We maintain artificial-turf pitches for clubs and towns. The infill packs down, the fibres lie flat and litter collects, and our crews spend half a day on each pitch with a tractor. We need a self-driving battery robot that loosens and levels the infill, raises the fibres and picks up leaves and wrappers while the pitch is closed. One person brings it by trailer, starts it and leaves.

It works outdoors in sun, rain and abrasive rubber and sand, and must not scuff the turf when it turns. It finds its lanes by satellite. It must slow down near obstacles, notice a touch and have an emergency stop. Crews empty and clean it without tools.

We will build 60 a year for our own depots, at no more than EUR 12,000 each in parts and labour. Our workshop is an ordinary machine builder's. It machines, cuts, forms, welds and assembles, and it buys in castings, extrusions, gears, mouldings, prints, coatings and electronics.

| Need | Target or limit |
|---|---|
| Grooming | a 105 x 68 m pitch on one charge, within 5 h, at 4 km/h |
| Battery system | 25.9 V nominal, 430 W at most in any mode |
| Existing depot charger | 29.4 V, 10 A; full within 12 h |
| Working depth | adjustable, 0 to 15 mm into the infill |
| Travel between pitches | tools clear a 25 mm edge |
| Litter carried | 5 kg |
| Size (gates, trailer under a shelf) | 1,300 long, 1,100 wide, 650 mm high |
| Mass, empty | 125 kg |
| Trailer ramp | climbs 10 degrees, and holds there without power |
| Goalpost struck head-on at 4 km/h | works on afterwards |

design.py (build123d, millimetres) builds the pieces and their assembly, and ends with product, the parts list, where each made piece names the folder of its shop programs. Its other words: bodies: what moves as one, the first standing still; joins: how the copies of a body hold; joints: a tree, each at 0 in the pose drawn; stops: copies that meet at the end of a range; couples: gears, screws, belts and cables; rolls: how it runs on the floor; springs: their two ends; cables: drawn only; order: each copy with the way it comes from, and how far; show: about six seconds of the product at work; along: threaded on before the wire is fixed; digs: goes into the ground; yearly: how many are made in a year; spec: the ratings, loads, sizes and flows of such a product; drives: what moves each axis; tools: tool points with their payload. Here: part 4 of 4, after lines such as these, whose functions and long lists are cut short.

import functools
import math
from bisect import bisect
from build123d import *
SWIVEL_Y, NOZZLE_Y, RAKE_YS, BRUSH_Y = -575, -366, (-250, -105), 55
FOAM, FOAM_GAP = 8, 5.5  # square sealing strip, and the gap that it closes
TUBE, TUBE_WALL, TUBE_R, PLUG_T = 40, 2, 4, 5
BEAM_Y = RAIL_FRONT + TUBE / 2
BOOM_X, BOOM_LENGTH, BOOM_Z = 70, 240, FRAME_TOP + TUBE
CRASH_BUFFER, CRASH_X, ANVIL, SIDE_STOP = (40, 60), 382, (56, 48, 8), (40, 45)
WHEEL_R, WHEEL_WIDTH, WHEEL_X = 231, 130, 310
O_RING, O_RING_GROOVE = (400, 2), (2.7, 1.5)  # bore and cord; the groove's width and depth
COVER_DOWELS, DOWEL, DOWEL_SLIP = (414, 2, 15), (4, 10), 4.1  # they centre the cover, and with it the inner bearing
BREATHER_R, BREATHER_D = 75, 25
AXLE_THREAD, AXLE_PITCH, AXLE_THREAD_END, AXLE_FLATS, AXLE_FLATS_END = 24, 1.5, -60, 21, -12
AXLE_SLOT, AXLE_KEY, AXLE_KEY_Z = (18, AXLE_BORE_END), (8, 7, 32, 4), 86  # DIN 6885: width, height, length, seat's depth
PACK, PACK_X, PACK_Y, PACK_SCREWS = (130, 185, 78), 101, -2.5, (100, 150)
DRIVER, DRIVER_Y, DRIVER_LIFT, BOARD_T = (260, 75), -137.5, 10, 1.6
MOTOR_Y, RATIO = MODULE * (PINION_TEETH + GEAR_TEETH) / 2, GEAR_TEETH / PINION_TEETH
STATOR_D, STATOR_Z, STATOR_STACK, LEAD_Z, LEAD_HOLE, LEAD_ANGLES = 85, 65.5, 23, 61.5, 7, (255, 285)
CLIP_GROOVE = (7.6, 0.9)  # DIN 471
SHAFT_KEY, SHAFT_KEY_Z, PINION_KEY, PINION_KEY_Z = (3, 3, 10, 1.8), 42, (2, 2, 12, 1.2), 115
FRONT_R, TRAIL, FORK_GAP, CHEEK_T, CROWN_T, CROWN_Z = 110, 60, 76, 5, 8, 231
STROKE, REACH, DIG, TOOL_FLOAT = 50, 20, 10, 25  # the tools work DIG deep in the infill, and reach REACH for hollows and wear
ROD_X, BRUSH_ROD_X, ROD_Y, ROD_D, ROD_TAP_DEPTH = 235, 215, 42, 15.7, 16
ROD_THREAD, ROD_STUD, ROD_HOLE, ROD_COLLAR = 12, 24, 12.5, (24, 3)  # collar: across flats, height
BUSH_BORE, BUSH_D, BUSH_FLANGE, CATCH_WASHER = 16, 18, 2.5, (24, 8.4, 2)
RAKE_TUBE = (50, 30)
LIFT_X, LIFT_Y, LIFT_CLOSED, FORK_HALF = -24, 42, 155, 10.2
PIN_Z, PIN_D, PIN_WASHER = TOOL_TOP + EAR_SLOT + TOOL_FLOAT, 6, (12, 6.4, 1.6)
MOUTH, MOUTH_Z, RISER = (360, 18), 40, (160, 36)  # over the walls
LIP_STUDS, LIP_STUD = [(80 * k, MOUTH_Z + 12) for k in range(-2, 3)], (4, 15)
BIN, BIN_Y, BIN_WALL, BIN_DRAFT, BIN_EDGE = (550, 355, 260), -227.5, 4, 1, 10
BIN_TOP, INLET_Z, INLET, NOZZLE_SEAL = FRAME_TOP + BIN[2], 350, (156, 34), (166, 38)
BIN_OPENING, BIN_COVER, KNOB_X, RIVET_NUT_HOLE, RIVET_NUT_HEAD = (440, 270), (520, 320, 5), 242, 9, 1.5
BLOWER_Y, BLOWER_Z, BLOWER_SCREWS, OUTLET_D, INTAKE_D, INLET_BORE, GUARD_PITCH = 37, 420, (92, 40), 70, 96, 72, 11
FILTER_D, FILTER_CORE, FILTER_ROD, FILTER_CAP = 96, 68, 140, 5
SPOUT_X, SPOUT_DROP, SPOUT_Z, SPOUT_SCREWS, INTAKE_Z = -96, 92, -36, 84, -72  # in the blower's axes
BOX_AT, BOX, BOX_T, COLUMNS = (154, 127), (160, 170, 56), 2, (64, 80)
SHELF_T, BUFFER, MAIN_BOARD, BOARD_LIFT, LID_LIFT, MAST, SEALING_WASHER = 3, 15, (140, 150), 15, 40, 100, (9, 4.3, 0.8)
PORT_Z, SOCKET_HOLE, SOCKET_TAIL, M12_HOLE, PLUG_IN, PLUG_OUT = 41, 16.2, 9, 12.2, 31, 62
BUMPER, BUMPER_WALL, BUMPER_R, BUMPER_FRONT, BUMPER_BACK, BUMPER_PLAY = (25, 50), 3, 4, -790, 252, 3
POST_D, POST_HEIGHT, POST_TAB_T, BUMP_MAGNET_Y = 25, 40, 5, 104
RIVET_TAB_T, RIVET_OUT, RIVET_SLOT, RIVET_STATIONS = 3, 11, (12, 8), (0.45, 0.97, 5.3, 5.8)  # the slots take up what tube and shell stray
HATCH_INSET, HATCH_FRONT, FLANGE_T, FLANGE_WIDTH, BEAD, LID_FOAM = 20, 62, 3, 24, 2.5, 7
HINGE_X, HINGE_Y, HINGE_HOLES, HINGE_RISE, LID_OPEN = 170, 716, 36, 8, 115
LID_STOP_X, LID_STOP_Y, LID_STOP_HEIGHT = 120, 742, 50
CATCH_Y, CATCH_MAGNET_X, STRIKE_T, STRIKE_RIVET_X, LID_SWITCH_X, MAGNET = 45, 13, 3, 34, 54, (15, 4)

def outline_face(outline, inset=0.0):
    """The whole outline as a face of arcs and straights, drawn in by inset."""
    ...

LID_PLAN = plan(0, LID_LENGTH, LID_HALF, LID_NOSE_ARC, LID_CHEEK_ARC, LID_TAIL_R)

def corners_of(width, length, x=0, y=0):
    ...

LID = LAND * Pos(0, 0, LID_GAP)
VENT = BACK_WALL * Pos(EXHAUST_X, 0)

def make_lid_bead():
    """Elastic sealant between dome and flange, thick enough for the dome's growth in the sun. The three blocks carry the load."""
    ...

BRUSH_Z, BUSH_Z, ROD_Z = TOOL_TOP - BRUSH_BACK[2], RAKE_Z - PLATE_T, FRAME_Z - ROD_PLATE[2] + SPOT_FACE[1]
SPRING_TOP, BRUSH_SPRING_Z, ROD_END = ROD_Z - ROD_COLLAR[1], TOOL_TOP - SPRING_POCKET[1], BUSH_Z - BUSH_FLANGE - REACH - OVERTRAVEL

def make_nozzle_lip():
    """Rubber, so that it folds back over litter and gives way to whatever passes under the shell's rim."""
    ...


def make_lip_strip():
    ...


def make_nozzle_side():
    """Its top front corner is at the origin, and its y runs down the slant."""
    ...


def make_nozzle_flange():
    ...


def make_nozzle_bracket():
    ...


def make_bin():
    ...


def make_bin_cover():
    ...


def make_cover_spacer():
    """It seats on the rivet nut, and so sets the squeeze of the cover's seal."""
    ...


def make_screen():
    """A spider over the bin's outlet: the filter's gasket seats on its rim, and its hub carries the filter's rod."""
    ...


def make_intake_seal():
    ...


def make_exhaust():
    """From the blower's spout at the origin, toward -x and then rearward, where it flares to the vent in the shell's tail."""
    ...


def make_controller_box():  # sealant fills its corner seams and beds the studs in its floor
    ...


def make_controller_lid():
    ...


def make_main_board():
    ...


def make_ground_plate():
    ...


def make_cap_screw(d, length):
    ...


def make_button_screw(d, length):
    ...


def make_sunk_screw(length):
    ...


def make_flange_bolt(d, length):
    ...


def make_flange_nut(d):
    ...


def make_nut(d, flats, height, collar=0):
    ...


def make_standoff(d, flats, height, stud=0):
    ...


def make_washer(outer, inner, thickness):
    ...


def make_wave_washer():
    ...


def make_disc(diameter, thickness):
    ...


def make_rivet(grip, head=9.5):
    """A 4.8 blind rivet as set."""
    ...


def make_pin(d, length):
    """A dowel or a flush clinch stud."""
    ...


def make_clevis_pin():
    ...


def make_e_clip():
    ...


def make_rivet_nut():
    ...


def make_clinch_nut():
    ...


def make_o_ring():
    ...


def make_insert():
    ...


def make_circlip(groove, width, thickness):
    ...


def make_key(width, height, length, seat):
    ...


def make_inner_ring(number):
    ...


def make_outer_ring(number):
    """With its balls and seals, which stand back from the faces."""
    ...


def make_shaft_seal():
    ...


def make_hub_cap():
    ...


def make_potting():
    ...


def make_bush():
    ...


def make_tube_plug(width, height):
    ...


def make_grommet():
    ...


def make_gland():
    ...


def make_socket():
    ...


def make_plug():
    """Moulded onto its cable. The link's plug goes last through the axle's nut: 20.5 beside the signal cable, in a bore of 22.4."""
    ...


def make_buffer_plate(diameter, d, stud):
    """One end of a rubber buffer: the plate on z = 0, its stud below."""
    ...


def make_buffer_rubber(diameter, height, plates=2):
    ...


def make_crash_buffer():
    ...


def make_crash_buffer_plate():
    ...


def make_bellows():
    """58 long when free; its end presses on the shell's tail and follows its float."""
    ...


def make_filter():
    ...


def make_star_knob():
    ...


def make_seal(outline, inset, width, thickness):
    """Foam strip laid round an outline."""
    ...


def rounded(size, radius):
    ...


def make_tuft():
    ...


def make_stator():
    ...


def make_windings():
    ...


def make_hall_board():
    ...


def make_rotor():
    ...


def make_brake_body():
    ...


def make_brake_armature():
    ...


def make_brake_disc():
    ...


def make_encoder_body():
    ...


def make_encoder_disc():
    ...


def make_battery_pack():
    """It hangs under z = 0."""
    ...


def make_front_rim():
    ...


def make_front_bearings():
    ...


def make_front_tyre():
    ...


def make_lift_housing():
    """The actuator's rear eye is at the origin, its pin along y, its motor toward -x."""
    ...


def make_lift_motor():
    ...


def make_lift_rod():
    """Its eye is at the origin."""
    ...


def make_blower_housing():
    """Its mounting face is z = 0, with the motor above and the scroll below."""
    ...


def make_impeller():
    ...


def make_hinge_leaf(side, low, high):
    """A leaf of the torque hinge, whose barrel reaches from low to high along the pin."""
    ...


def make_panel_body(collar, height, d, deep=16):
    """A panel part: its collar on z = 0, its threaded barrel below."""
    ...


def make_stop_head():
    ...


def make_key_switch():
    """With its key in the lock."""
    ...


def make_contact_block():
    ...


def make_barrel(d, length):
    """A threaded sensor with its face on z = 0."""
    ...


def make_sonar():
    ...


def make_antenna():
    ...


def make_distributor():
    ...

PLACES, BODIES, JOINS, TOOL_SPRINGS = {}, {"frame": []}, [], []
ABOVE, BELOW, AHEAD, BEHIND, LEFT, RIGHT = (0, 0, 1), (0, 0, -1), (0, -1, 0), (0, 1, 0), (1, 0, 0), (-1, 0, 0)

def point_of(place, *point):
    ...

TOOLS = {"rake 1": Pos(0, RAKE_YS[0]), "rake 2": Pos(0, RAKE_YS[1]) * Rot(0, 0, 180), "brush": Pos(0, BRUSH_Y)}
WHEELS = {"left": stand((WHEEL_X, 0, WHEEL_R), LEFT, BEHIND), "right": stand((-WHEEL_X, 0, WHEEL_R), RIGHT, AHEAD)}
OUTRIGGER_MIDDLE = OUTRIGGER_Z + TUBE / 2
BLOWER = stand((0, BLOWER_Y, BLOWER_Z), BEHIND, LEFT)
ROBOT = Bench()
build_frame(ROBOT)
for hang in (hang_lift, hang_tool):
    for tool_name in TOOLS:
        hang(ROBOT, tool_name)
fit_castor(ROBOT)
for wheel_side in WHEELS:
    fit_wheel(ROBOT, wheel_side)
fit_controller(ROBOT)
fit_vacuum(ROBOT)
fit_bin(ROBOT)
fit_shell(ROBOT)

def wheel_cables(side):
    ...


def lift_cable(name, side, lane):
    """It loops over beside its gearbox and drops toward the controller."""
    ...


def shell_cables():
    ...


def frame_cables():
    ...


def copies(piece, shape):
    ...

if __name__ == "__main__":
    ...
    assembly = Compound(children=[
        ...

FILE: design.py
        *copies("Nozzle lip", make_nozzle_lip()),  # Nozzle lip
        *copies("Lip strip", make_lip_strip()),  # Lip strip
        *copies("Nozzle side", make_nozzle_side()),  # Nozzle side
        *copies("Nozzle flange", make_nozzle_flange()),  # Nozzle flange
        *copies("Nozzle bracket", make_nozzle_bracket()),  # Nozzle bracket
        *copies("Bin", make_bin()),  # Bin
        *copies("Bin cover", make_bin_cover()),  # Bin cover
        *copies("Cover spacer", make_cover_spacer()),  # Cover spacer
        *copies("Screen", make_screen()),  # Screen
        *copies("Intake seal", make_intake_seal()),  # Intake seal
        *copies("Exhaust", make_exhaust()),  # Exhaust
        *copies("Controller box", make_controller_box()),  # Controller box
        *copies("Controller lid", make_controller_lid()),  # Controller lid
        *copies("Main board", make_main_board()),  # Main board
        *copies("Ground plate", make_ground_plate()),  # Ground plate
        *copies("Stator", make_stator()),  # Stator
        *copies("Windings", make_windings()),  # Windings
        *copies("Hall board", make_hall_board()),  # Hall board
        *copies("Rotor", make_rotor()),  # Rotor
        *copies("Brake body", make_brake_body()),  # Brake body
        *copies("Brake armature", make_brake_armature()),  # Brake armature
        *copies("Brake disc", make_brake_disc()),  # Brake disc
        *copies("Encoder body", make_encoder_body()),  # Encoder body
        *copies("Encoder disc", make_encoder_disc()),  # Encoder disc
        *copies("Battery pack", make_battery_pack()),  # Battery pack
        *copies("Front rim", make_front_rim()),  # Front rim
        *copies("Front bearings", make_front_bearings()),  # Front bearings
        *copies("Front tyre", make_front_tyre()),  # Front tyre
        *copies("Lift housing", make_lift_housing()),  # Lift housing
        *copies("Lift motor", make_lift_motor()),  # Lift motor
        *copies("Lift rod", make_lift_rod()),  # Lift rod
        *copies("Blower housing", make_blower_housing()),  # Blower housing
        *copies("Impeller", make_impeller()),  # Impeller
        *copies("Stop head", make_stop_head()),  # Stop head
        *copies("Key switch", make_key_switch()),  # Key switch
        *copies("Stop contacts", make_contact_block()),  # Stop contacts
        *copies("Key contacts", make_contact_block()),  # Key contacts
        *copies("Sonar", make_sonar()),  # Sonar
        *copies("Antenna", make_antenna()),  # Antenna
        *copies("Distributor", make_distributor()),  # Distributor
        *copies("Tuft", make_tuft()),  # Tuft
        *copies("Filter", make_filter()),  # Filter
        *copies("Bellows", make_bellows()),  # Bellows
        *copies("Breather", make_panel_body(32, 6, BREATHER_D, 8)),  # Breather
        *copies("Lid bead", make_lid_bead()),  # Lid bead
        *copies("Shaft seal", make_shaft_seal()),  # Shaft seal
        *copies("Hub cap", make_hub_cap()),  # Hub cap
        *copies("O-ring", make_o_ring()),  # O-ring
        *copies("Potting", make_potting()),  # Potting
        *copies("Bush", make_bush()),  # Bush

        *copies("Grommet", make_grommet()),  # Grommet
        *copies("Gland", make_gland()),  # Gland
        *copies("Power socket", make_socket()),  # Power socket
        *copies("Signal socket", make_socket()),  # Signal socket
        *copies("Loom socket", make_socket()),  # Loom socket
        *copies("Power plug", make_plug()),  # Power plug
        *copies("Signal plug", make_plug()),  # Signal plug
        *copies("Loom plug", make_plug()),  # Loom plug
        *copies("Clinch nut", make_clinch_nut()),  # Clinch nut
        *copies("Star knob", make_star_knob()),  # Star knob
        *copies("Rivet nut", make_rivet_nut()),  # Rivet nut
        *copies("Hinge fixed leaf", make_hinge_leaf(-1, -30, 7.2)),  # Hinge fixed leaf
        *copies("Hinge moving leaf", make_hinge_leaf(1, 7.4, 30)),  # Hinge moving leaf
        *copies("Hinge pin", make_disc(8, 59)),  # Hinge pin
        *copies("Stop button", make_panel_body(29.5, 11, 22)),  # Stop button
        *copies("Charging socket", make_panel_body(32, 16, 20, 30)),  # Charging socket
        *copies("Bump sensor", make_barrel(12, 60)),  # Bump sensor
        *copies("Lid switch", make_barrel(8, 30)),  # Lid switch
        *copies("Magnet", make_disc(*MAGNET)),  # Magnet
        *copies("Insert M5", make_insert()),  # Insert M5
        *copies("Lid seal", make_seal(functools.partial(outline_face, LID_PLAN), 7, FOAM, LID_FOAM)),  # Lid seal
        *copies("Bin seal", make_seal(rounded(BIN_OPENING, 20), -11, FOAM, FOAM)),  # Bin seal
        *copies("Nozzle seal", make_seal(rounded(NOZZLE_SEAL, 4), -FOAM, FOAM, FOAM)),  # Nozzle seal
        *copies("Box seal", make_seal(rounded(BOX, 6), -2, 6, 4)),  # Box seal
        *copies("Shell post", make_buffer_rubber(POST_D, POST_HEIGHT)),  # Shell post
        *copies("Shell post plate", make_buffer_plate(POST_D, 8, 15)),  # Shell post plate
        *copies("Crash buffer", make_crash_buffer()),  # Crash buffer
        *copies("Crash buffer plate", make_crash_buffer_plate()),  # Crash buffer plate
        *copies("Box buffer", make_buffer_rubber(BUFFER, BUFFER)),  # Box buffer
        *copies("Box buffer plate", make_buffer_plate(BUFFER, 4, 10)),  # Box buffer plate
        *copies("Lid stop", make_buffer_rubber(25, LID_STOP_HEIGHT, 1)),  # Lid stop
        *copies("Lid stop plate", make_buffer_plate(25, 6, 12)),  # Lid stop plate
        *copies("Frame plug", make_tube_plug(TUBE, TUBE)),  # Frame plug
        *copies("Rake plug", make_tube_plug(*RAKE_TUBE)),  # Rake plug
        *copies("Wheel bearing inner ring", make_inner_ring(6005)),  # Wheel bearing inner ring
        *copies("Wheel bearing outer ring", make_outer_ring(6005)),  # Wheel bearing outer ring
        *copies("Motor bearing inner ring", make_inner_ring(6001)),  # Motor bearing inner ring
        *copies("Motor bearing outer ring", make_outer_ring(6001)),  # Motor bearing outer ring
        *copies("Swivel bearing inner ring", make_inner_ring(6004)),  # Swivel bearing inner ring
        *copies("Swivel bearing outer ring", make_outer_ring(6004)),  # Swivel bearing outer ring
        *copies("Wave washer", make_wave_washer()),  # Wave washer
        *copies("Circlip 8", make_circlip(CLIP_GROOVE[0], 1.5, 0.8)),  # Circlip 8
        *copies("Circlip 20", make_circlip(19, 2.6, 1.2)),  # Circlip 20
        *copies("Circlip 25", make_circlip(23.9, 3, 1.2)),  # Circlip 25
        *copies("Axle key", make_key(*AXLE_KEY)),  # Axle key
        *copies("Shaft key", make_key(*SHAFT_KEY)),  # Shaft key
        *copies("Pinion key", make_key(*PINION_KEY)),  # Pinion key
        *copies("Dowel", make_pin(*DOWEL)),  # Dowel
        *copies("Lip stud", make_pin(*LIP_STUD)),  # Lip stud
        *copies("Clevis pin", make_clevis_pin()),  # Clevis pin
        *copies("E-clip", make_e_clip()),  # E-clip
        *copies("Rivet", make_rivet(7)),  # Rivet
        *copies("Short rivet", make_rivet(RIVET_TAB_T + BUMPER_WALL)),  # Short rivet
        *copies("Wide rivet", make_rivet(7, 16)),  # Wide rivet
        *copies("Standoff M4x10", make_standoff(4, 7, DRIVER_LIFT)),  # Standoff M4x10
        *copies("Standoff M4x15", make_standoff(4, 7, BOARD_LIFT)),  # Standoff M4x15
        *copies("Standoff M4x40", make_standoff(4, 7, LID_LIFT, 8)),  # Standoff M4x40
        *copies("Mast", make_standoff(6, 10, MAST)),  # Mast
        *copies("Filter rod", make_standoff(6, 10, FILTER_ROD)),  # Filter rod
        *copies("Washer M24", make_washer(44, 25, 4)),  # Washer M24
        *copies("Washer M6", make_washer(*PIN_WASHER)),  # Washer M6
        *copies("Catch washer", make_washer(*CATCH_WASHER)),  # Catch washer
        *copies("Sealing washer", make_washer(*SEALING_WASHER)),  # Sealing washer
        *copies("Axle nut", make_nut(AXLE_THREAD, 36, 24, 9)),  # Axle nut
        *copies("Breather nut", make_nut(BREATHER_D, 30, 4)),  # Breather nut
        *copies("Socket nut", make_nut(16, 19, 2.8)),  # Socket nut
        *copies("Gland nut", make_nut(12, 17, 5)),  # Gland nut
        *copies("Nut M12", make_nut(12, 17, 4)),  # Nut M12
        *copies("Nut M8 fine", make_nut(8, 13, 4)),  # Nut M8 fine
        *copies("Panel nut M22", make_nut(22, 27, 6)),  # Panel nut M22
        *copies("Panel nut M20", make_nut(20, 24, 5)),  # Panel nut M20
        *copies("Lock nut M4", make_nut(4, 7, 5, 1.8)),  # Lock nut M4
        *copies("Lock nut M6", make_nut(6, 10, 7, 1.8)),  # Lock nut M6
        *copies("Lock nut M12", make_nut(ROD_THREAD, 18, 14.4, 3.6)),  # Lock nut M12
        *copies("Nut M6", make_flange_nut(6)),  # Nut M6
        *copies("Nut M8", make_flange_nut(8)),  # Nut M8
        *copies("Bolt M6x10", make_flange_bolt(6, 10)),  # Bolt M6x10
        *copies("Bolt M6x35", make_flange_bolt(6, 35)),  # Bolt M6x35
        *copies("Bolt M8x16", make_flange_bolt(8, 16)),  # Bolt M8x16
        *copies("Bolt M8x25", make_flange_bolt(8, 25)),  # Bolt M8x25
        *copies("Button screw M3x5", make_button_screw(3, 5)),  # Button screw M3x5
        *copies("Button screw M4x6", make_button_screw(4, 6)),  # Button screw M4x6
        *copies("Button screw M4x10", make_button_screw(4, 10)),  # Button screw M4x10
        *copies("Button screw M4x12", make_button_screw(4, 12)),  # Button screw M4x12
        *copies("Button screw M4x14", make_button_screw(4, 14)),  # Button screw M4x14
        *copies("Button screw M5x10", make_button_screw(5, 10)),  # Button screw M5x10
        *copies("Button screw M5x12", make_button_screw(5, 12)),  # Button screw M5x12
        *copies("Button screw M6x12", make_button_screw(6, 12)),  # Button screw M6x12
        *copies("Button screw M6x16", make_button_screw(6, 16)),  # Button screw M6x16
        *copies("Button screw M6x20", make_button_screw(6, 20)),  # Button screw M6x20
        *copies("Cap screw M4x12", make_cap_screw(4, 12)),  # Cap screw M4x12
        *copies("Cap screw M4x40", make_cap_screw(4, 40)),  # Cap screw M4x40
        *copies("Cap screw M6x16", make_cap_screw(6, 16)),  # Cap screw M6x16
        *copies("Cap screw M6x20", make_cap_screw(6, 20)),  # Cap screw M6x20
        *copies("Cap screw M6x40", make_cap_screw(6, 40)),  # Cap screw M6x40
        *copies("Cap screw M8x12", make_cap_screw(8, 12)),  # Cap screw M8x12
        *copies("Sunk screw M6x14", make_sunk_screw(14)),  # Sunk screw M6x14
        *copies("Sunk screw M6x25", make_sunk_screw(25)),  # Sunk screw M6x25
    ])


def made(material, finish, *names):
    return {name: {"folder": name.lower().replace(" ", "_"), "material": material, "finish": finish} for name in names}


def bought(name, material, finish, grams, *threads, **more):
    return {"bought": name, "material": material, "finish": finish, "grams": grams, **({"threads": list(threads)} if threads else {}), **more}


def thread(male, d, start, end, pitch=None):
    ends = [list(point) if isinstance(point, (tuple, list)) else [0, 0, point] for point in (start, end)]
    return {"male": male, "d": d, "pitch": pitch or {4: 0.7, 5: 0.8, 6: 1, 8: 1.25, 12: 1.75}[d], "from": ends[0], "to": ends[1]}


def hinge(name, on, moves, place, axis, **more):
    return {"name": name, "type": "hinge", "on": on, "moves": moves, "at": point_of(place, 0, 0, 0), "axis": list(axis), **more}


def slide(name, on, moves, place, low, high):
    return {"name": name, "type": "slide", "on": on, "moves": moves, "at": point_of(place, 0, 0, 0), "axis": list(ABOVE), "range": [low, high]}


def lifts(height):
    return {name + " lift": height for name in TOOLS}


MOTOR = "frameless brushless motor kit, stator 85 by 23, 2.4 N m, 10.5 A, with Hall board and thermistor"
BRAKE = "power-off holding brake, 2 N m, 24 V 0.62 A, keyed hub 10"
ENCODER = "modular incremental encoder, 1024 pulses, bore 8, 5 V"
FRONT_WHEEL = "ribbed air wheel 2.50-4 on a steel rim, ball bearings for a 20 axle"
LIFT = "sealed linear actuator 12 V 3 A, 1500 N, stroke 50, self-locking, with end switches and position potentiometer"
FAN = "brushless blower motor 24 V 300 W, 9000 rpm, 85 l/s at 1.6 kPa, with radial fan, scroll, inlet guard and electronics"
HINGE = "friction torque hinge, 5 N m, leaves 60 long, for M6 countersunk screws"
STOP = "emergency stop button 22 mm, 40 mm head, twist release, 2 NC, IP65"
KEY_SWITCH = "panel key switch 22 mm, 3 positions (off, run, push), maintained, 4 contacts, IP65"
POST, BOX_BUFFER = "rubber buffer mount 25 x 40 M8, two studs 15 mm", "rubber buffer mount 15 x 15 M4, two studs 10 mm"
LID_STOP, CRASH_STOP = "rubber stop buffer 25 x 50 M6, one stud 12 mm", "rubber stop buffer 40 x 60 M8, one tapped hole, 2.7 kN at 20 mm"
CODINGS = {"Power": "L, 4 pins, 16 A", "Signal": "A, 5 pins, 4 A", "Loom": "A, 8 pins, 2 A"}
STEEL, ZINC, NYLON = "mild steel S235", "zinc steel", "pa6"

PIECES = {
    **made("PA6", "#42434a paint", "Shell"),
    **made("ABS", "#42434a paint", "Lid"),
    **made("PA12", "black plastic", "Catch block", "Hinge block", "Sensor bezel", "Exhaust"),
    **made(STEEL, "black paint", "Side rail", "Cross tube", "Front beam", "Boom", "Castor plate", "Axle plate", "Nut plate", "Axle saddle", "Rod plate",
           "Gallows", "Bin guide", "Hanger", "Outrigger", "Post foot", "Side stop", "Lifting eye", "Blower stand", "Shelf", "Rake tube", "Guide plate",
           "Top guide plate", "Lift plate"),
    **made(STEEL, ZINC, "Strike", "Fork crown", "Fork cheek", "Kingpin", "Clamp bar", "Tine comb", "Ear", "Encoder plate"),
    **made("aluminium 6061-T6", "black paint", "Bumper half", "Lid flange"),
    **made("aluminium 5052-H32", "black paint", "Hinge spacer", "Rivet tab", "Front post tab", "Rear post tab", "Anvil"),
    **made("aluminium 5052-H32", "black anodised", "Drum", "Drum ring", "Wheel disc", "Wheel cover", "Carrier"),  # black, to shed the motor's heat
    **made("aluminium 5052-H32", "aluminium", "Controller box", "Controller lid", "Ground plate", "Nozzle wall", "Nozzle side", "Nozzle flange", "Nozzle bracket", "Lip strip"),
    **made("aluminium 6061-T6", "aluminium", "Wheel hub", "Carrier hub", "Motor housing", "Swivel housing", "Guide sleeve"),
    **made("steel C45", "steel", "Wheel gear", "Pinion", "Rotor shaft", "Motor shield"),
    **made("alloy steel 42CrMo4", ZINC, "Axle"),
    **made("stainless steel 303", "stainless steel", "Axle sleeve", "Swivel spacer", "Castor axle", "Rake rod", "Brush rod"),
    **made("stainless steel 304", "stainless steel", "Screen", "Rake spring", "Brush spring"),
    **made("stainless spring steel 301", "stainless steel", "Tine"),
    **made("rubber NR", "black rubber", "Tyre"),
    **made("rubber EPDM", "black rubber", "Nozzle lip"),
    **made("foam", "black foam", "Intake seal"),
    **made("HDPE", "black plastic", "Brush back"),
    **made("HDPE", "grey plastic", "Bin"),
    **made("acrylic", "clear", "Bin cover", "Cover spacer"),
    **made("FR4", "green", "Driver board", "Main board"),
    "Stator": bought(MOTOR, "laminated silicon steel", "steel", 291),
    "Windings": bought(MOTOR, "copper, potted", "copper", 170),
    "Hall board": bought(MOTOR, "glass-epoxy board", "green", 3.5),
    "Rotor": bought(MOTOR, "steel ring with neodymium magnets", "nickel", 191),
    "Brake body": bought(BRAKE, STEEL, ZINC, 471),
    "Brake armature": bought(BRAKE, STEEL, "steel", 126),
    "Brake disc": bought(BRAKE, "steel hub, aluminium disc with linings", "blackened steel", 53),
    "Encoder body": bought(ENCODER, NYLON, "black plastic", 9),
    "Encoder disc": bought(ENCODER, "aluminium", "aluminium", 3),
    "Battery pack": bought("lithium-ion battery pack 25.9 V 24 Ah, 30 A, with protection board, wake input, fuse and thermistor", "cells in an ABS case", "blue plastic", 3200,
                           *[thread(False, 5, (x, y, 0), (x, y, -10)) for x, y in corners_of(*PACK_SCREWS)]),
    "Front rim": bought(FRONT_WHEEL, STEEL, "grey paint", 780),
    "Front bearings": bought(FRONT_WHEEL, "bearing steel", "steel", 242),
    "Front tyre": bought(FRONT_WHEEL, "rubber", "black rubber", 650),
    "Lift housing": bought(LIFT, "aluminium and zinc", "aluminium", 400),
    "Lift motor": bought(LIFT, "steel", "black paint", 273),
    "Lift rod": bought(LIFT, "stainless steel", "chrome", 217),
    "Blower housing": bought(FAN, "aluminium", "aluminium", 2100, *[thread(False, 5, (x, y, 0), (x, y, -8.5)) for x, y in corners_of(*BLOWER_SCREWS)],
                             *[thread(False, 4, (SPOUT_X, SPOUT_DROP + y, SPOUT_Z), (SPOUT_X + 8, SPOUT_DROP + y, SPOUT_Z)) for y in (-SPOUT_SCREWS / 2, SPOUT_SCREWS / 2)]),
    "Impeller": bought(FAN, "aluminium", "aluminium", 150),
    "Hinge fixed leaf": bought(HINGE, "zinc die-cast", "black paint", 101),
    "Hinge moving leaf": bought(HINGE, "zinc die-cast", "black paint", 83),
    "Hinge pin": bought(HINGE, "stainless steel 303", "stainless steel", 23),
    "Stop button": bought(STOP, NYLON, "yellow plastic", 14, thread(True, 22, 0, -16, 1.5)),
    "Stop head": bought(STOP, NYLON, "red plastic", 14),
    "Key switch": bought(KEY_SWITCH, "zinc alloy", "chrome", 45, thread(True, 22, 0, -16, 1.5)),
    "Stop contacts": bought(STOP, NYLON, "grey plastic", 28),
    "Key contacts": bought(KEY_SWITCH, NYLON, "grey plastic", 20),
    "Charging socket": bought("panel socket M20, 2 poles and pilot, 20 A, keyed, with sealing cap, IP67", NYLON, "black plastic", 30, thread(True, 20, 0, -30, 1.5)),
    "Bump sensor": bought("Hall sensor M12 x 1, 3 axes, 3.3 V, IP67", "brass", "nickel", 35, thread(True, 12, 0, -60, 1)),
    "Lid switch": bought("reed switch M8 x 1, 30 V 1 A, IP67", "brass", "nickel", 9, thread(True, 8, 0, -30, 1)),
    "Sonar": bought("ultrasonic distance sensor 25 mm, wide beam, 5 V, 0.2 to 4 m, IP67", NYLON, "black plastic", 20),
    "Antenna": bought("GNSS and Wi-Fi puck antenna, M6 stud", "ABS", "white plastic", 70, thread(True, 6, 0, -12)),
    "Distributor": bought("sensor distributor box, 4 keyed ports, IP67", NYLON, "black plastic", 60),
    "Tuft": bought("bristle tuft, polypropylene 1.2 mm, with its staple", "PP bristles", "black plastic", 5, flexible=True),
    "Filter": bought("pleated polyester filter cartridge 96 x 68 x 145, 0.23 m2, washable, with gasket and closed end", "polyester pleats, polyurethane caps", "white plastic", 170),
    "Bellows": bought("round bellows 114 x 128, 58 long, three folds, with one cuff, EPDM", "rubber", "black rubber", 60),
    "Breather": bought("battery housing vent M25 x 1.5, ePTFE breathing membrane that bursts at 0.2 bar, with O-ring, IP68", NYLON, "black plastic", 9,
                       thread(True, BREATHER_D, 0, -8, 1.5)),
    "Breather nut": bought("gland locknut M25 x 1.5, brass", "brass", "nickel", 9, thread(False, BREATHER_D, 0, 4, 1.5)),
    "Lid bead": bought("elastic polyurethane adhesive, gunned in as a bead", "polyurethane resin", "black plastic", 25),
    "Shaft seal": bought("rotary shaft seal 30 x 47 x 7, type AS, nbr", "rubber", "black rubber", 16),
    "Hub cap": bought("end cover seal 47 x 7, type EC, nbr", "rubber", "black rubber", 14),
    "O-ring": {"bought": f"ORING {O_RING[0]}x{O_RING[1]}"},
    "Potting": bought("polyurethane potting resin, poured round both cables", "polyurethane resin", "black plastic", 1),
    "Bush": bought("flanged plain bush 16 x 18 x 10.5, flange 24, plastic, with felt wiper", "filled pa6 with solid lubricant", "dark grey plastic", 1.4),
    "Grommet": bought("thin-walled rubber grommet for a 25 mm hole, 25 x 21, 2 mm panel", "rubber", "black rubber", 2),
    "Gland": {"bought": "GLAND M12"},
    "Gland nut": bought("gland locknut M12 x 1.5, nylon", NYLON, "grey plastic", 0.8, thread(False, 12, 0, 5, 1.5)),
    **{f"{kind} socket": bought(f"flush socket M12 {code}, short M16 thread, with leads, IP67", "brass, nickel plated", "nickel", 17,
                                thread(True, 16, 0, -SOCKET_TAIL, 1.5), thread(False, 12, 4, -5, 1)) for kind, code in CODINGS.items()},
    **{f"{kind} plug": bought(f"moulded cable plug M12 {code}, straight, IP67", "TPU with a brass ring", "black plastic", 15, thread(True, 12, 4, -4.5, 1))
       for kind, code in CODINGS.items()},
    "Socket nut": bought("hex lock nut M16x1.5, 19 across flats, 2.8 high", "brass, nickel plated", "nickel", 2.8, thread(False, 16, 0, 2.8, 1.5)),
    "Clinch nut": {"bought": "CLINCH M6"},
    "Star knob": bought("star knob 32, M6x30 stud, DIN 6336", "pa6 on a steel stud", "black plastic", 18, thread(True, 6, 0, -30)),
    "Rivet nut": bought("blind rivet nut M6, flat head, sheet 3-5.5, steel", ZINC, ZINC, 4.7, thread(False, 6, -10, -16.5)),
    "Magnet": {"bought": "MAGNET 15x4"},
    "Insert M5": {"bought": "INSERT M5x8"},
    **{name: bought(f"self-adhesive EPDM foam strip {size}, semi-closed cells, 4 kPa", "foam", "black foam", grams)
       for name, size, grams in (("Lid seal", "8 x 7", 14), ("Bin seal", "8 x 8", 10), ("Nozzle seal", "8 x 8", 3), ("Box seal", "6 x 4", 2))},
    "Shell post": bought(POST, "rubber", "black rubber", 22),
    "Shell post plate": bought(POST, ZINC, ZINC, 11, thread(True, 8, 0, -15)),
    "Crash buffer": bought(CRASH_STOP, "rubber", "black rubber", 82),
    "Crash buffer plate": bought(CRASH_STOP, ZINC, ZINC, 29, thread(False, 8, 0, 12)),
    "Box buffer": bought(BOX_BUFFER, "rubber", "black rubber", 2.4),
    "Box buffer plate": bought(BOX_BUFFER, ZINC, ZINC, 2.9, thread(True, 4, 0, -10)),
    "Lid stop": bought(LID_STOP, "rubber", "black rubber", 28),
    "Lid stop plate": bought(LID_STOP, ZINC, ZINC, 8, thread(True, 6, 0, -12)),
    "Frame plug": bought("tube end plug or cap, plug for tube 40 x 40 x 1-2.5", "polyethylene", "black plastic", 9),
    "Rake plug": bought("ribbed end plug for tube 50 x 30 x 2", "polyethylene", "black plastic", 9),
    **{f"{use} bearing {part} ring": {"bought": f"BEARING {number}"} for use, number in (("Wheel", 6005), ("Motor", 6001), ("Swivel", 6004)) for part in ("inner", "outer")},
    "Wave washer": bought("wave spring washer for bearing 6001, 27.6 x 23 x 0.3, 40 N", "spring steel", "bright steel", 0.4, flexible=True),
    **{f"Circlip {d}": bought(f"shaft circlip DIN 471 {d} x {size}", "spring steel", "blackened steel", grams, flexible=True)
       for d, size, grams in ((8, "0.8, groove 7.6 x 0.9", 0.2), (20, "1.2, groove 19 x 1.3", 1.3), (25, "1.2, groove 23.9 x 1.3", 1.8))},
    "Axle key": bought("parallel key DIN6885 A 8 x 7 x 32, steel C45", "steel C45", "steel", 13),
    "Shaft key": bought("parallel key DIN6885 A 3 x 3 x 10, steel C45", "steel C45", "steel", 0.7),
    "Pinion key": bought("parallel key DIN6885 A 2 x 2 x 12, steel C45", "steel C45", "steel", 0.4),
    "Dowel": {"bought": "ISO2338 4x10"},
    "Lip stud": {"bought": "STUD M4x15"},
    "Clevis pin": bought("clevis pin 6 x 32, grooved for an E-clip, stainless", "stainless steel 303", "stainless steel", 8),
    "E-clip": {"bought": "DIN6799 4"},
    "Rivet": bought("aluminium blind rivet 4.8 x 12, dome head", "aluminium", "aluminium", 0.8, set=True),
    "Wide rivet": bought("aluminium blind rivet 4.8 x 12, large head 16", "aluminium", "aluminium", 1.2, set=True),
    "Short rivet": bought("aluminium blind rivet 4.8 x 10, dome head", "aluminium", "aluminium", 0.7, set=True),
    **{f"Standoff M4x{h}": bought(f"brass hexagon spacer M4, {h} long, tapped through", "brass", "brass", 0.28 * h, thread(False, 4, 0, h))
       for h in (DRIVER_LIFT, BOARD_LIFT)},
    "Standoff M4x40": bought("brass hexagon spacer M4, 40 long, stud 8", "brass", "brass", 14, thread(True, 4, 0, -8), thread(False, 4, LID_LIFT, LID_LIFT - 10)),
    "Mast": bought("aluminium hexagon spacer M6, 100 long, tapped at both ends", "aluminium", "aluminium", 17, thread(False, 6, 0, 15), thread(False, 6, MAST, MAST - 15)),
    "Filter rod": bought("aluminium hexagon spacer M6, 140 long, tapped at both ends", "aluminium", "aluminium", 25,
                         thread(False, 6, 0, 30), thread(False, 6, FILTER_ROD, FILTER_ROD - 30)),
    **{f"Washer M{d}": {"bought": f"ISO7089 M{d}"} for d in (6, 24)},
    "Catch washer": bought("large or penny washer ISO7093 M8, 24 x 2, zinc steel", ZINC, ZINC, 6.2),
    "Sealing washer": {"bought": "NYLON M4"},
    "Axle nut": bought("nylon-insert lock nut M24 x 1.5, class 8, zinc plated, DIN 985", "steel, class 8", ZINC, 115, thread(False, AXLE_THREAD, 0, 24, AXLE_PITCH)),
    "Nut M8 fine": {"bought": "ISO4035 M8x1"},
    "Nut M12": bought("sensor nut M12 x 1", "brass", "nickel", 4, thread(False, 12, 0, 4, 1)),
    "Panel nut M22": bought("panel nut M22 x 1.5", NYLON, "grey plastic", 3, thread(False, 22, 0, 6, 1.5)),
    "Panel nut M20": bought("panel nut M20 x 1.5", NYLON, "grey plastic", 2, thread(False, 20, 0, 5, 1.5)),
    **{f"Lock nut M{d}": {"bought": f"ISO10511 M{d}"} for d in (4, 6, 12)},
    **{f"Nut M{d}": bought(f"serrated flange nut M{d}, class 8, zinc plated, DIN 6923", "steel, class 8", ZINC, grams, thread(False, d, 0, d)) for d, grams in ((6, 3.8), (8, 8))},
    **{f"Bolt M{d}x{length}": bought(f"hex flange bolt M{d} x {length}, class 8.8, zinc plated, DIN 6921", "steel, class 8.8", ZINC,
                                     round(d ** 3 / 48 + d * d * length / 163, 1), thread(True, d, -2, -length))
       for d, length in ((6, 10), (6, 35), (8, 16), (8, 25))},
    **{name: {"bought": f"{standard} {name.split()[-1]}"} for kind, standard in (("Button", "ISO7380"), ("Cap", "ISO4762"), ("Sunk", "ISO10642"))
       for name in PLACES if name.startswith(kind + " screw")},
}

for rod in ("Rake rod", "Brush rod"):
    PIECES[rod].update(folder="rake_rod", threads=[thread(True, ROD_THREAD, 4, ROD_STUD), thread(False, 8, ROD_END - ROD_Z, ROD_END - ROD_Z + ROD_TAP_DEPTH)])

product = {
    "name": "Artificial-turf robot",
    "yearly": 60,
    "pieces": PIECES,
    "bodies": BODIES,
    "joins": JOINS,
    "joints": [
        *[hinge(f"{side} wheel", "frame", f"{side} wheel", home * Pos(0, 0, WHEEL_WIDTH / 2), LEFT) for side, home in WHEELS.items()],
        *[hinge(f"{side} rotor", "frame", f"{side} rotor", home * Pos(0, MOTOR_Y, STATOR_Z), LEFT) for side, home in WHEELS.items()],
        hinge("swivel", "frame", "fork", Pos(0, SWIVEL_Y, BOOM_Z + 12), ABOVE),
        hinge("front wheel", "fork", "front wheel", Pos(0, SWIVEL_Y + TRAIL, FRONT_R), LEFT),
        *[slide(name + " lift", "frame", name + " rod", home * Pos(LIFT_X, LIFT_Y, PIN_Z), -REACH, STROKE - REACH) for name, home in TOOLS.items()],
        *[slide(name + " float", name + " rod", name, home * Pos(LIFT_X, LIFT_Y, PIN_Z), 0, TOOL_FLOAT) for name, home in TOOLS.items()],
        hinge("blower", "frame", "impeller", BLOWER, BEHIND),
        hinge("lid", "frame", "lid", LID * Pos(0, HINGE_Y, HINGE_RISE), RIGHT, range=[0, LID_OPEN], holds_by=["Hinge fixed leaf-1", "Hinge moving leaf-1"]),
    ],
    "stops": [{"joint": "lid", "at": 0, "between": ["Catch block-1", "Strike-1"]}, {"joint": "lid", "at": LID_OPEN, "between": ["Lid-1", "Lid stop-1"]},
              *[{"joint": name + " float", "at": end, "between": [f"Ear-{2 * k}", f"Clevis pin-{k}"]} for k, name in enumerate(TOOLS, 1) for end in (0, TOOL_FLOAT)]],
    "springs": TOOL_SPRINGS,
    "couples": [{"follows": f"{side} rotor", "drive": f"{side} wheel", "ratio": -RATIO, "between": [f"Pinion-{k}", f"Wheel gear-{k}"]} for k, side in enumerate(WHEELS, 1)],
    "drives": [
        # 2.4 N m, 6.7 at peak, through one spur stage of 14 to 1 and 96% efficiency: together they pull 277 N, 780 at peak; 4 km/h is 276 degrees a second.
        # Grooming takes 260 N: 80 to roll, and 60 for each sprung tool. The two brakes give 242 N at the tyres, which holds the laden robot on 12 degrees.
        *[{"joint": f"{side} wheel", "by": [f"Stator-{k}", f"Rotor-{k}"], "rated": 32, "peak": 90, "speed": 330, "brake": True} for k, side in enumerate(WHEELS, 1)],
        *[{"joint": name + " lift", "by": [f"Lift housing-{k}", f"Lift rod-{k}"], "rated": 1500, "peak": 1500, "speed": 6} for k, name in enumerate(TOOLS, 1)],
        {"joint": "blower", "by": ["Blower housing-1", "Impeller-1"], "rated": 0.27, "peak": 0.4, "speed": 54000},
    ],
    "tools": [{"on": "Bin-1", "at": [0, BIN_Y, INLET_Z], "payload_kg": 5}],
    "digs": [f"{piece}-{k + 1}" for piece in ("Tine", "Tuft") for k in range(len(PLACES[piece]))],
    "rolls": {"along": list(AHEAD), "wheels": [["left wheel", "Tyre-1"], ["right wheel", "Tyre-2"], ["front wheel", "Front tyre-1"]]},
    # Rails. Battery: two packs in each wheel, 25.9 V, 2.5 kWh in all, each pack fused; a link through each axle joins them at the main board (15 A).
    #   The packs give power only while the key closes their wake line: with the key off, the links and all plugs are dead.
    #   Links, charger and blower have self-resetting breakers; the one fuse in a wheel (40 A) blows only if its bridge has failed.
    #   12 V, 3 A from the main board's buck converter: the three lifts (0.7 A each, as they only carry their tools).
    #   5 V, 1 A and 3.3 V, 0.8 A on each board: logic and sensors.
    # Wheel motor (10.5 A, 29 A at peak): its driver board's three-phase bridge, by "phases"; Hall sensors and thermistor by "hall"; encoder by "encoder".
    #   The packs' thermistors and wake lines: by "sense 1" and "sense 2". The driver derates on all three temperatures.
    # Brake (24 V, 0.62 A): the driver board's brake output, by "brake", fed from the battery's side and held open at half the voltage.
    # Lifts (12 V, 3 A): three bridges and a converter for their potentiometers on the main board, by "rake 1", "rake 2" and "brush".
    # Blower (24 V, 12.5 A): the main board's relay and speed output, by "blower". It runs in a pass of its own, with the tools raised (430 W; grooming 380 W).
    # Stop loop, by the distributor and "loom", and on to the wheels by "signal" (which also carries CAN): RUN_A passes one contact of the stop button, lid switch
    #   and key; RUN_B the button's second contact and the key. In each wheel RUN_A feeds the 35 A relay of the bridge, and both are needed for a second relay
    #   that feeds brake, gate drivers and precharge. RUN_A also feeds the main board's relay (lifts and blower): the stop button cuts every drive and closes the brakes.
    # The key's third position, push, gives RELEASE (by the button's second contact) in place of both: the tools rise and the brakes open, with the bridges dead, so that the robot can be wheeled away.
    # Sonar: by the distributor and "loom". Bump sensors: by "left bump" and "right bump".
    # Charger (29.4 V, 10 A): by "charge". Its pilot pin closes the relay that joins the socket to the battery, and opens the stop loop.
    # Antenna: by "antenna", a twin coax whose Wi-Fi core goes on to the radio module's own socket
    "cables": [*wheel_cables("left"), *wheel_cables("right"), lift_cable("rake 1", -1, -3), lift_cable("rake 2", 1, 3), lift_cable("brush", 1, 0),
               *frame_cables(), *shell_cables()],
    "order": ROBOT.steps,
    "show": [{"move": {**lifts(-DIG), "brush float": DIG}, "seconds": 0.4},
             {"move": {"roll": 600}, "seconds": 1.2, "steady": True},
             {"move": {**lifts(STROKE - REACH), "brush float": 0}, "seconds": 0.8},
             {"move": {"roll": 1100, "blower": 2160}, "seconds": 1, "steady": True},
             {"move": {"roll": 0, "swivel": 180}, "seconds": 1.3},
             {"move": {"lid": 100}, "seconds": 1},
             {"move": {"lid": 0, "swivel": 0, **lifts(0)}, "seconds": 1.1}],
    "spec": {"size": [1000, 1150, None], "grams": 110000, "volts": 25.9, "watts": 430, "run_hours": 5,
             "flows": [{"of": "air", "bar": 0.016, "in": [0, NOZZLE_Y - (RISER[1] - MOUTH[1]) / 2, MOUTH_Z + 10], "out": point_of(VENT, 0, 0, -1), "bore": 3}],
             "loads": [{"on": "Outrigger-1", "newtons": 2750, "way": list(BEHIND), "at": [CRASH_X, BEAM_Y - TUBE / 2, OUTRIGGER_MIDDLE]}]},  # a crash buffer, fully crushed
}
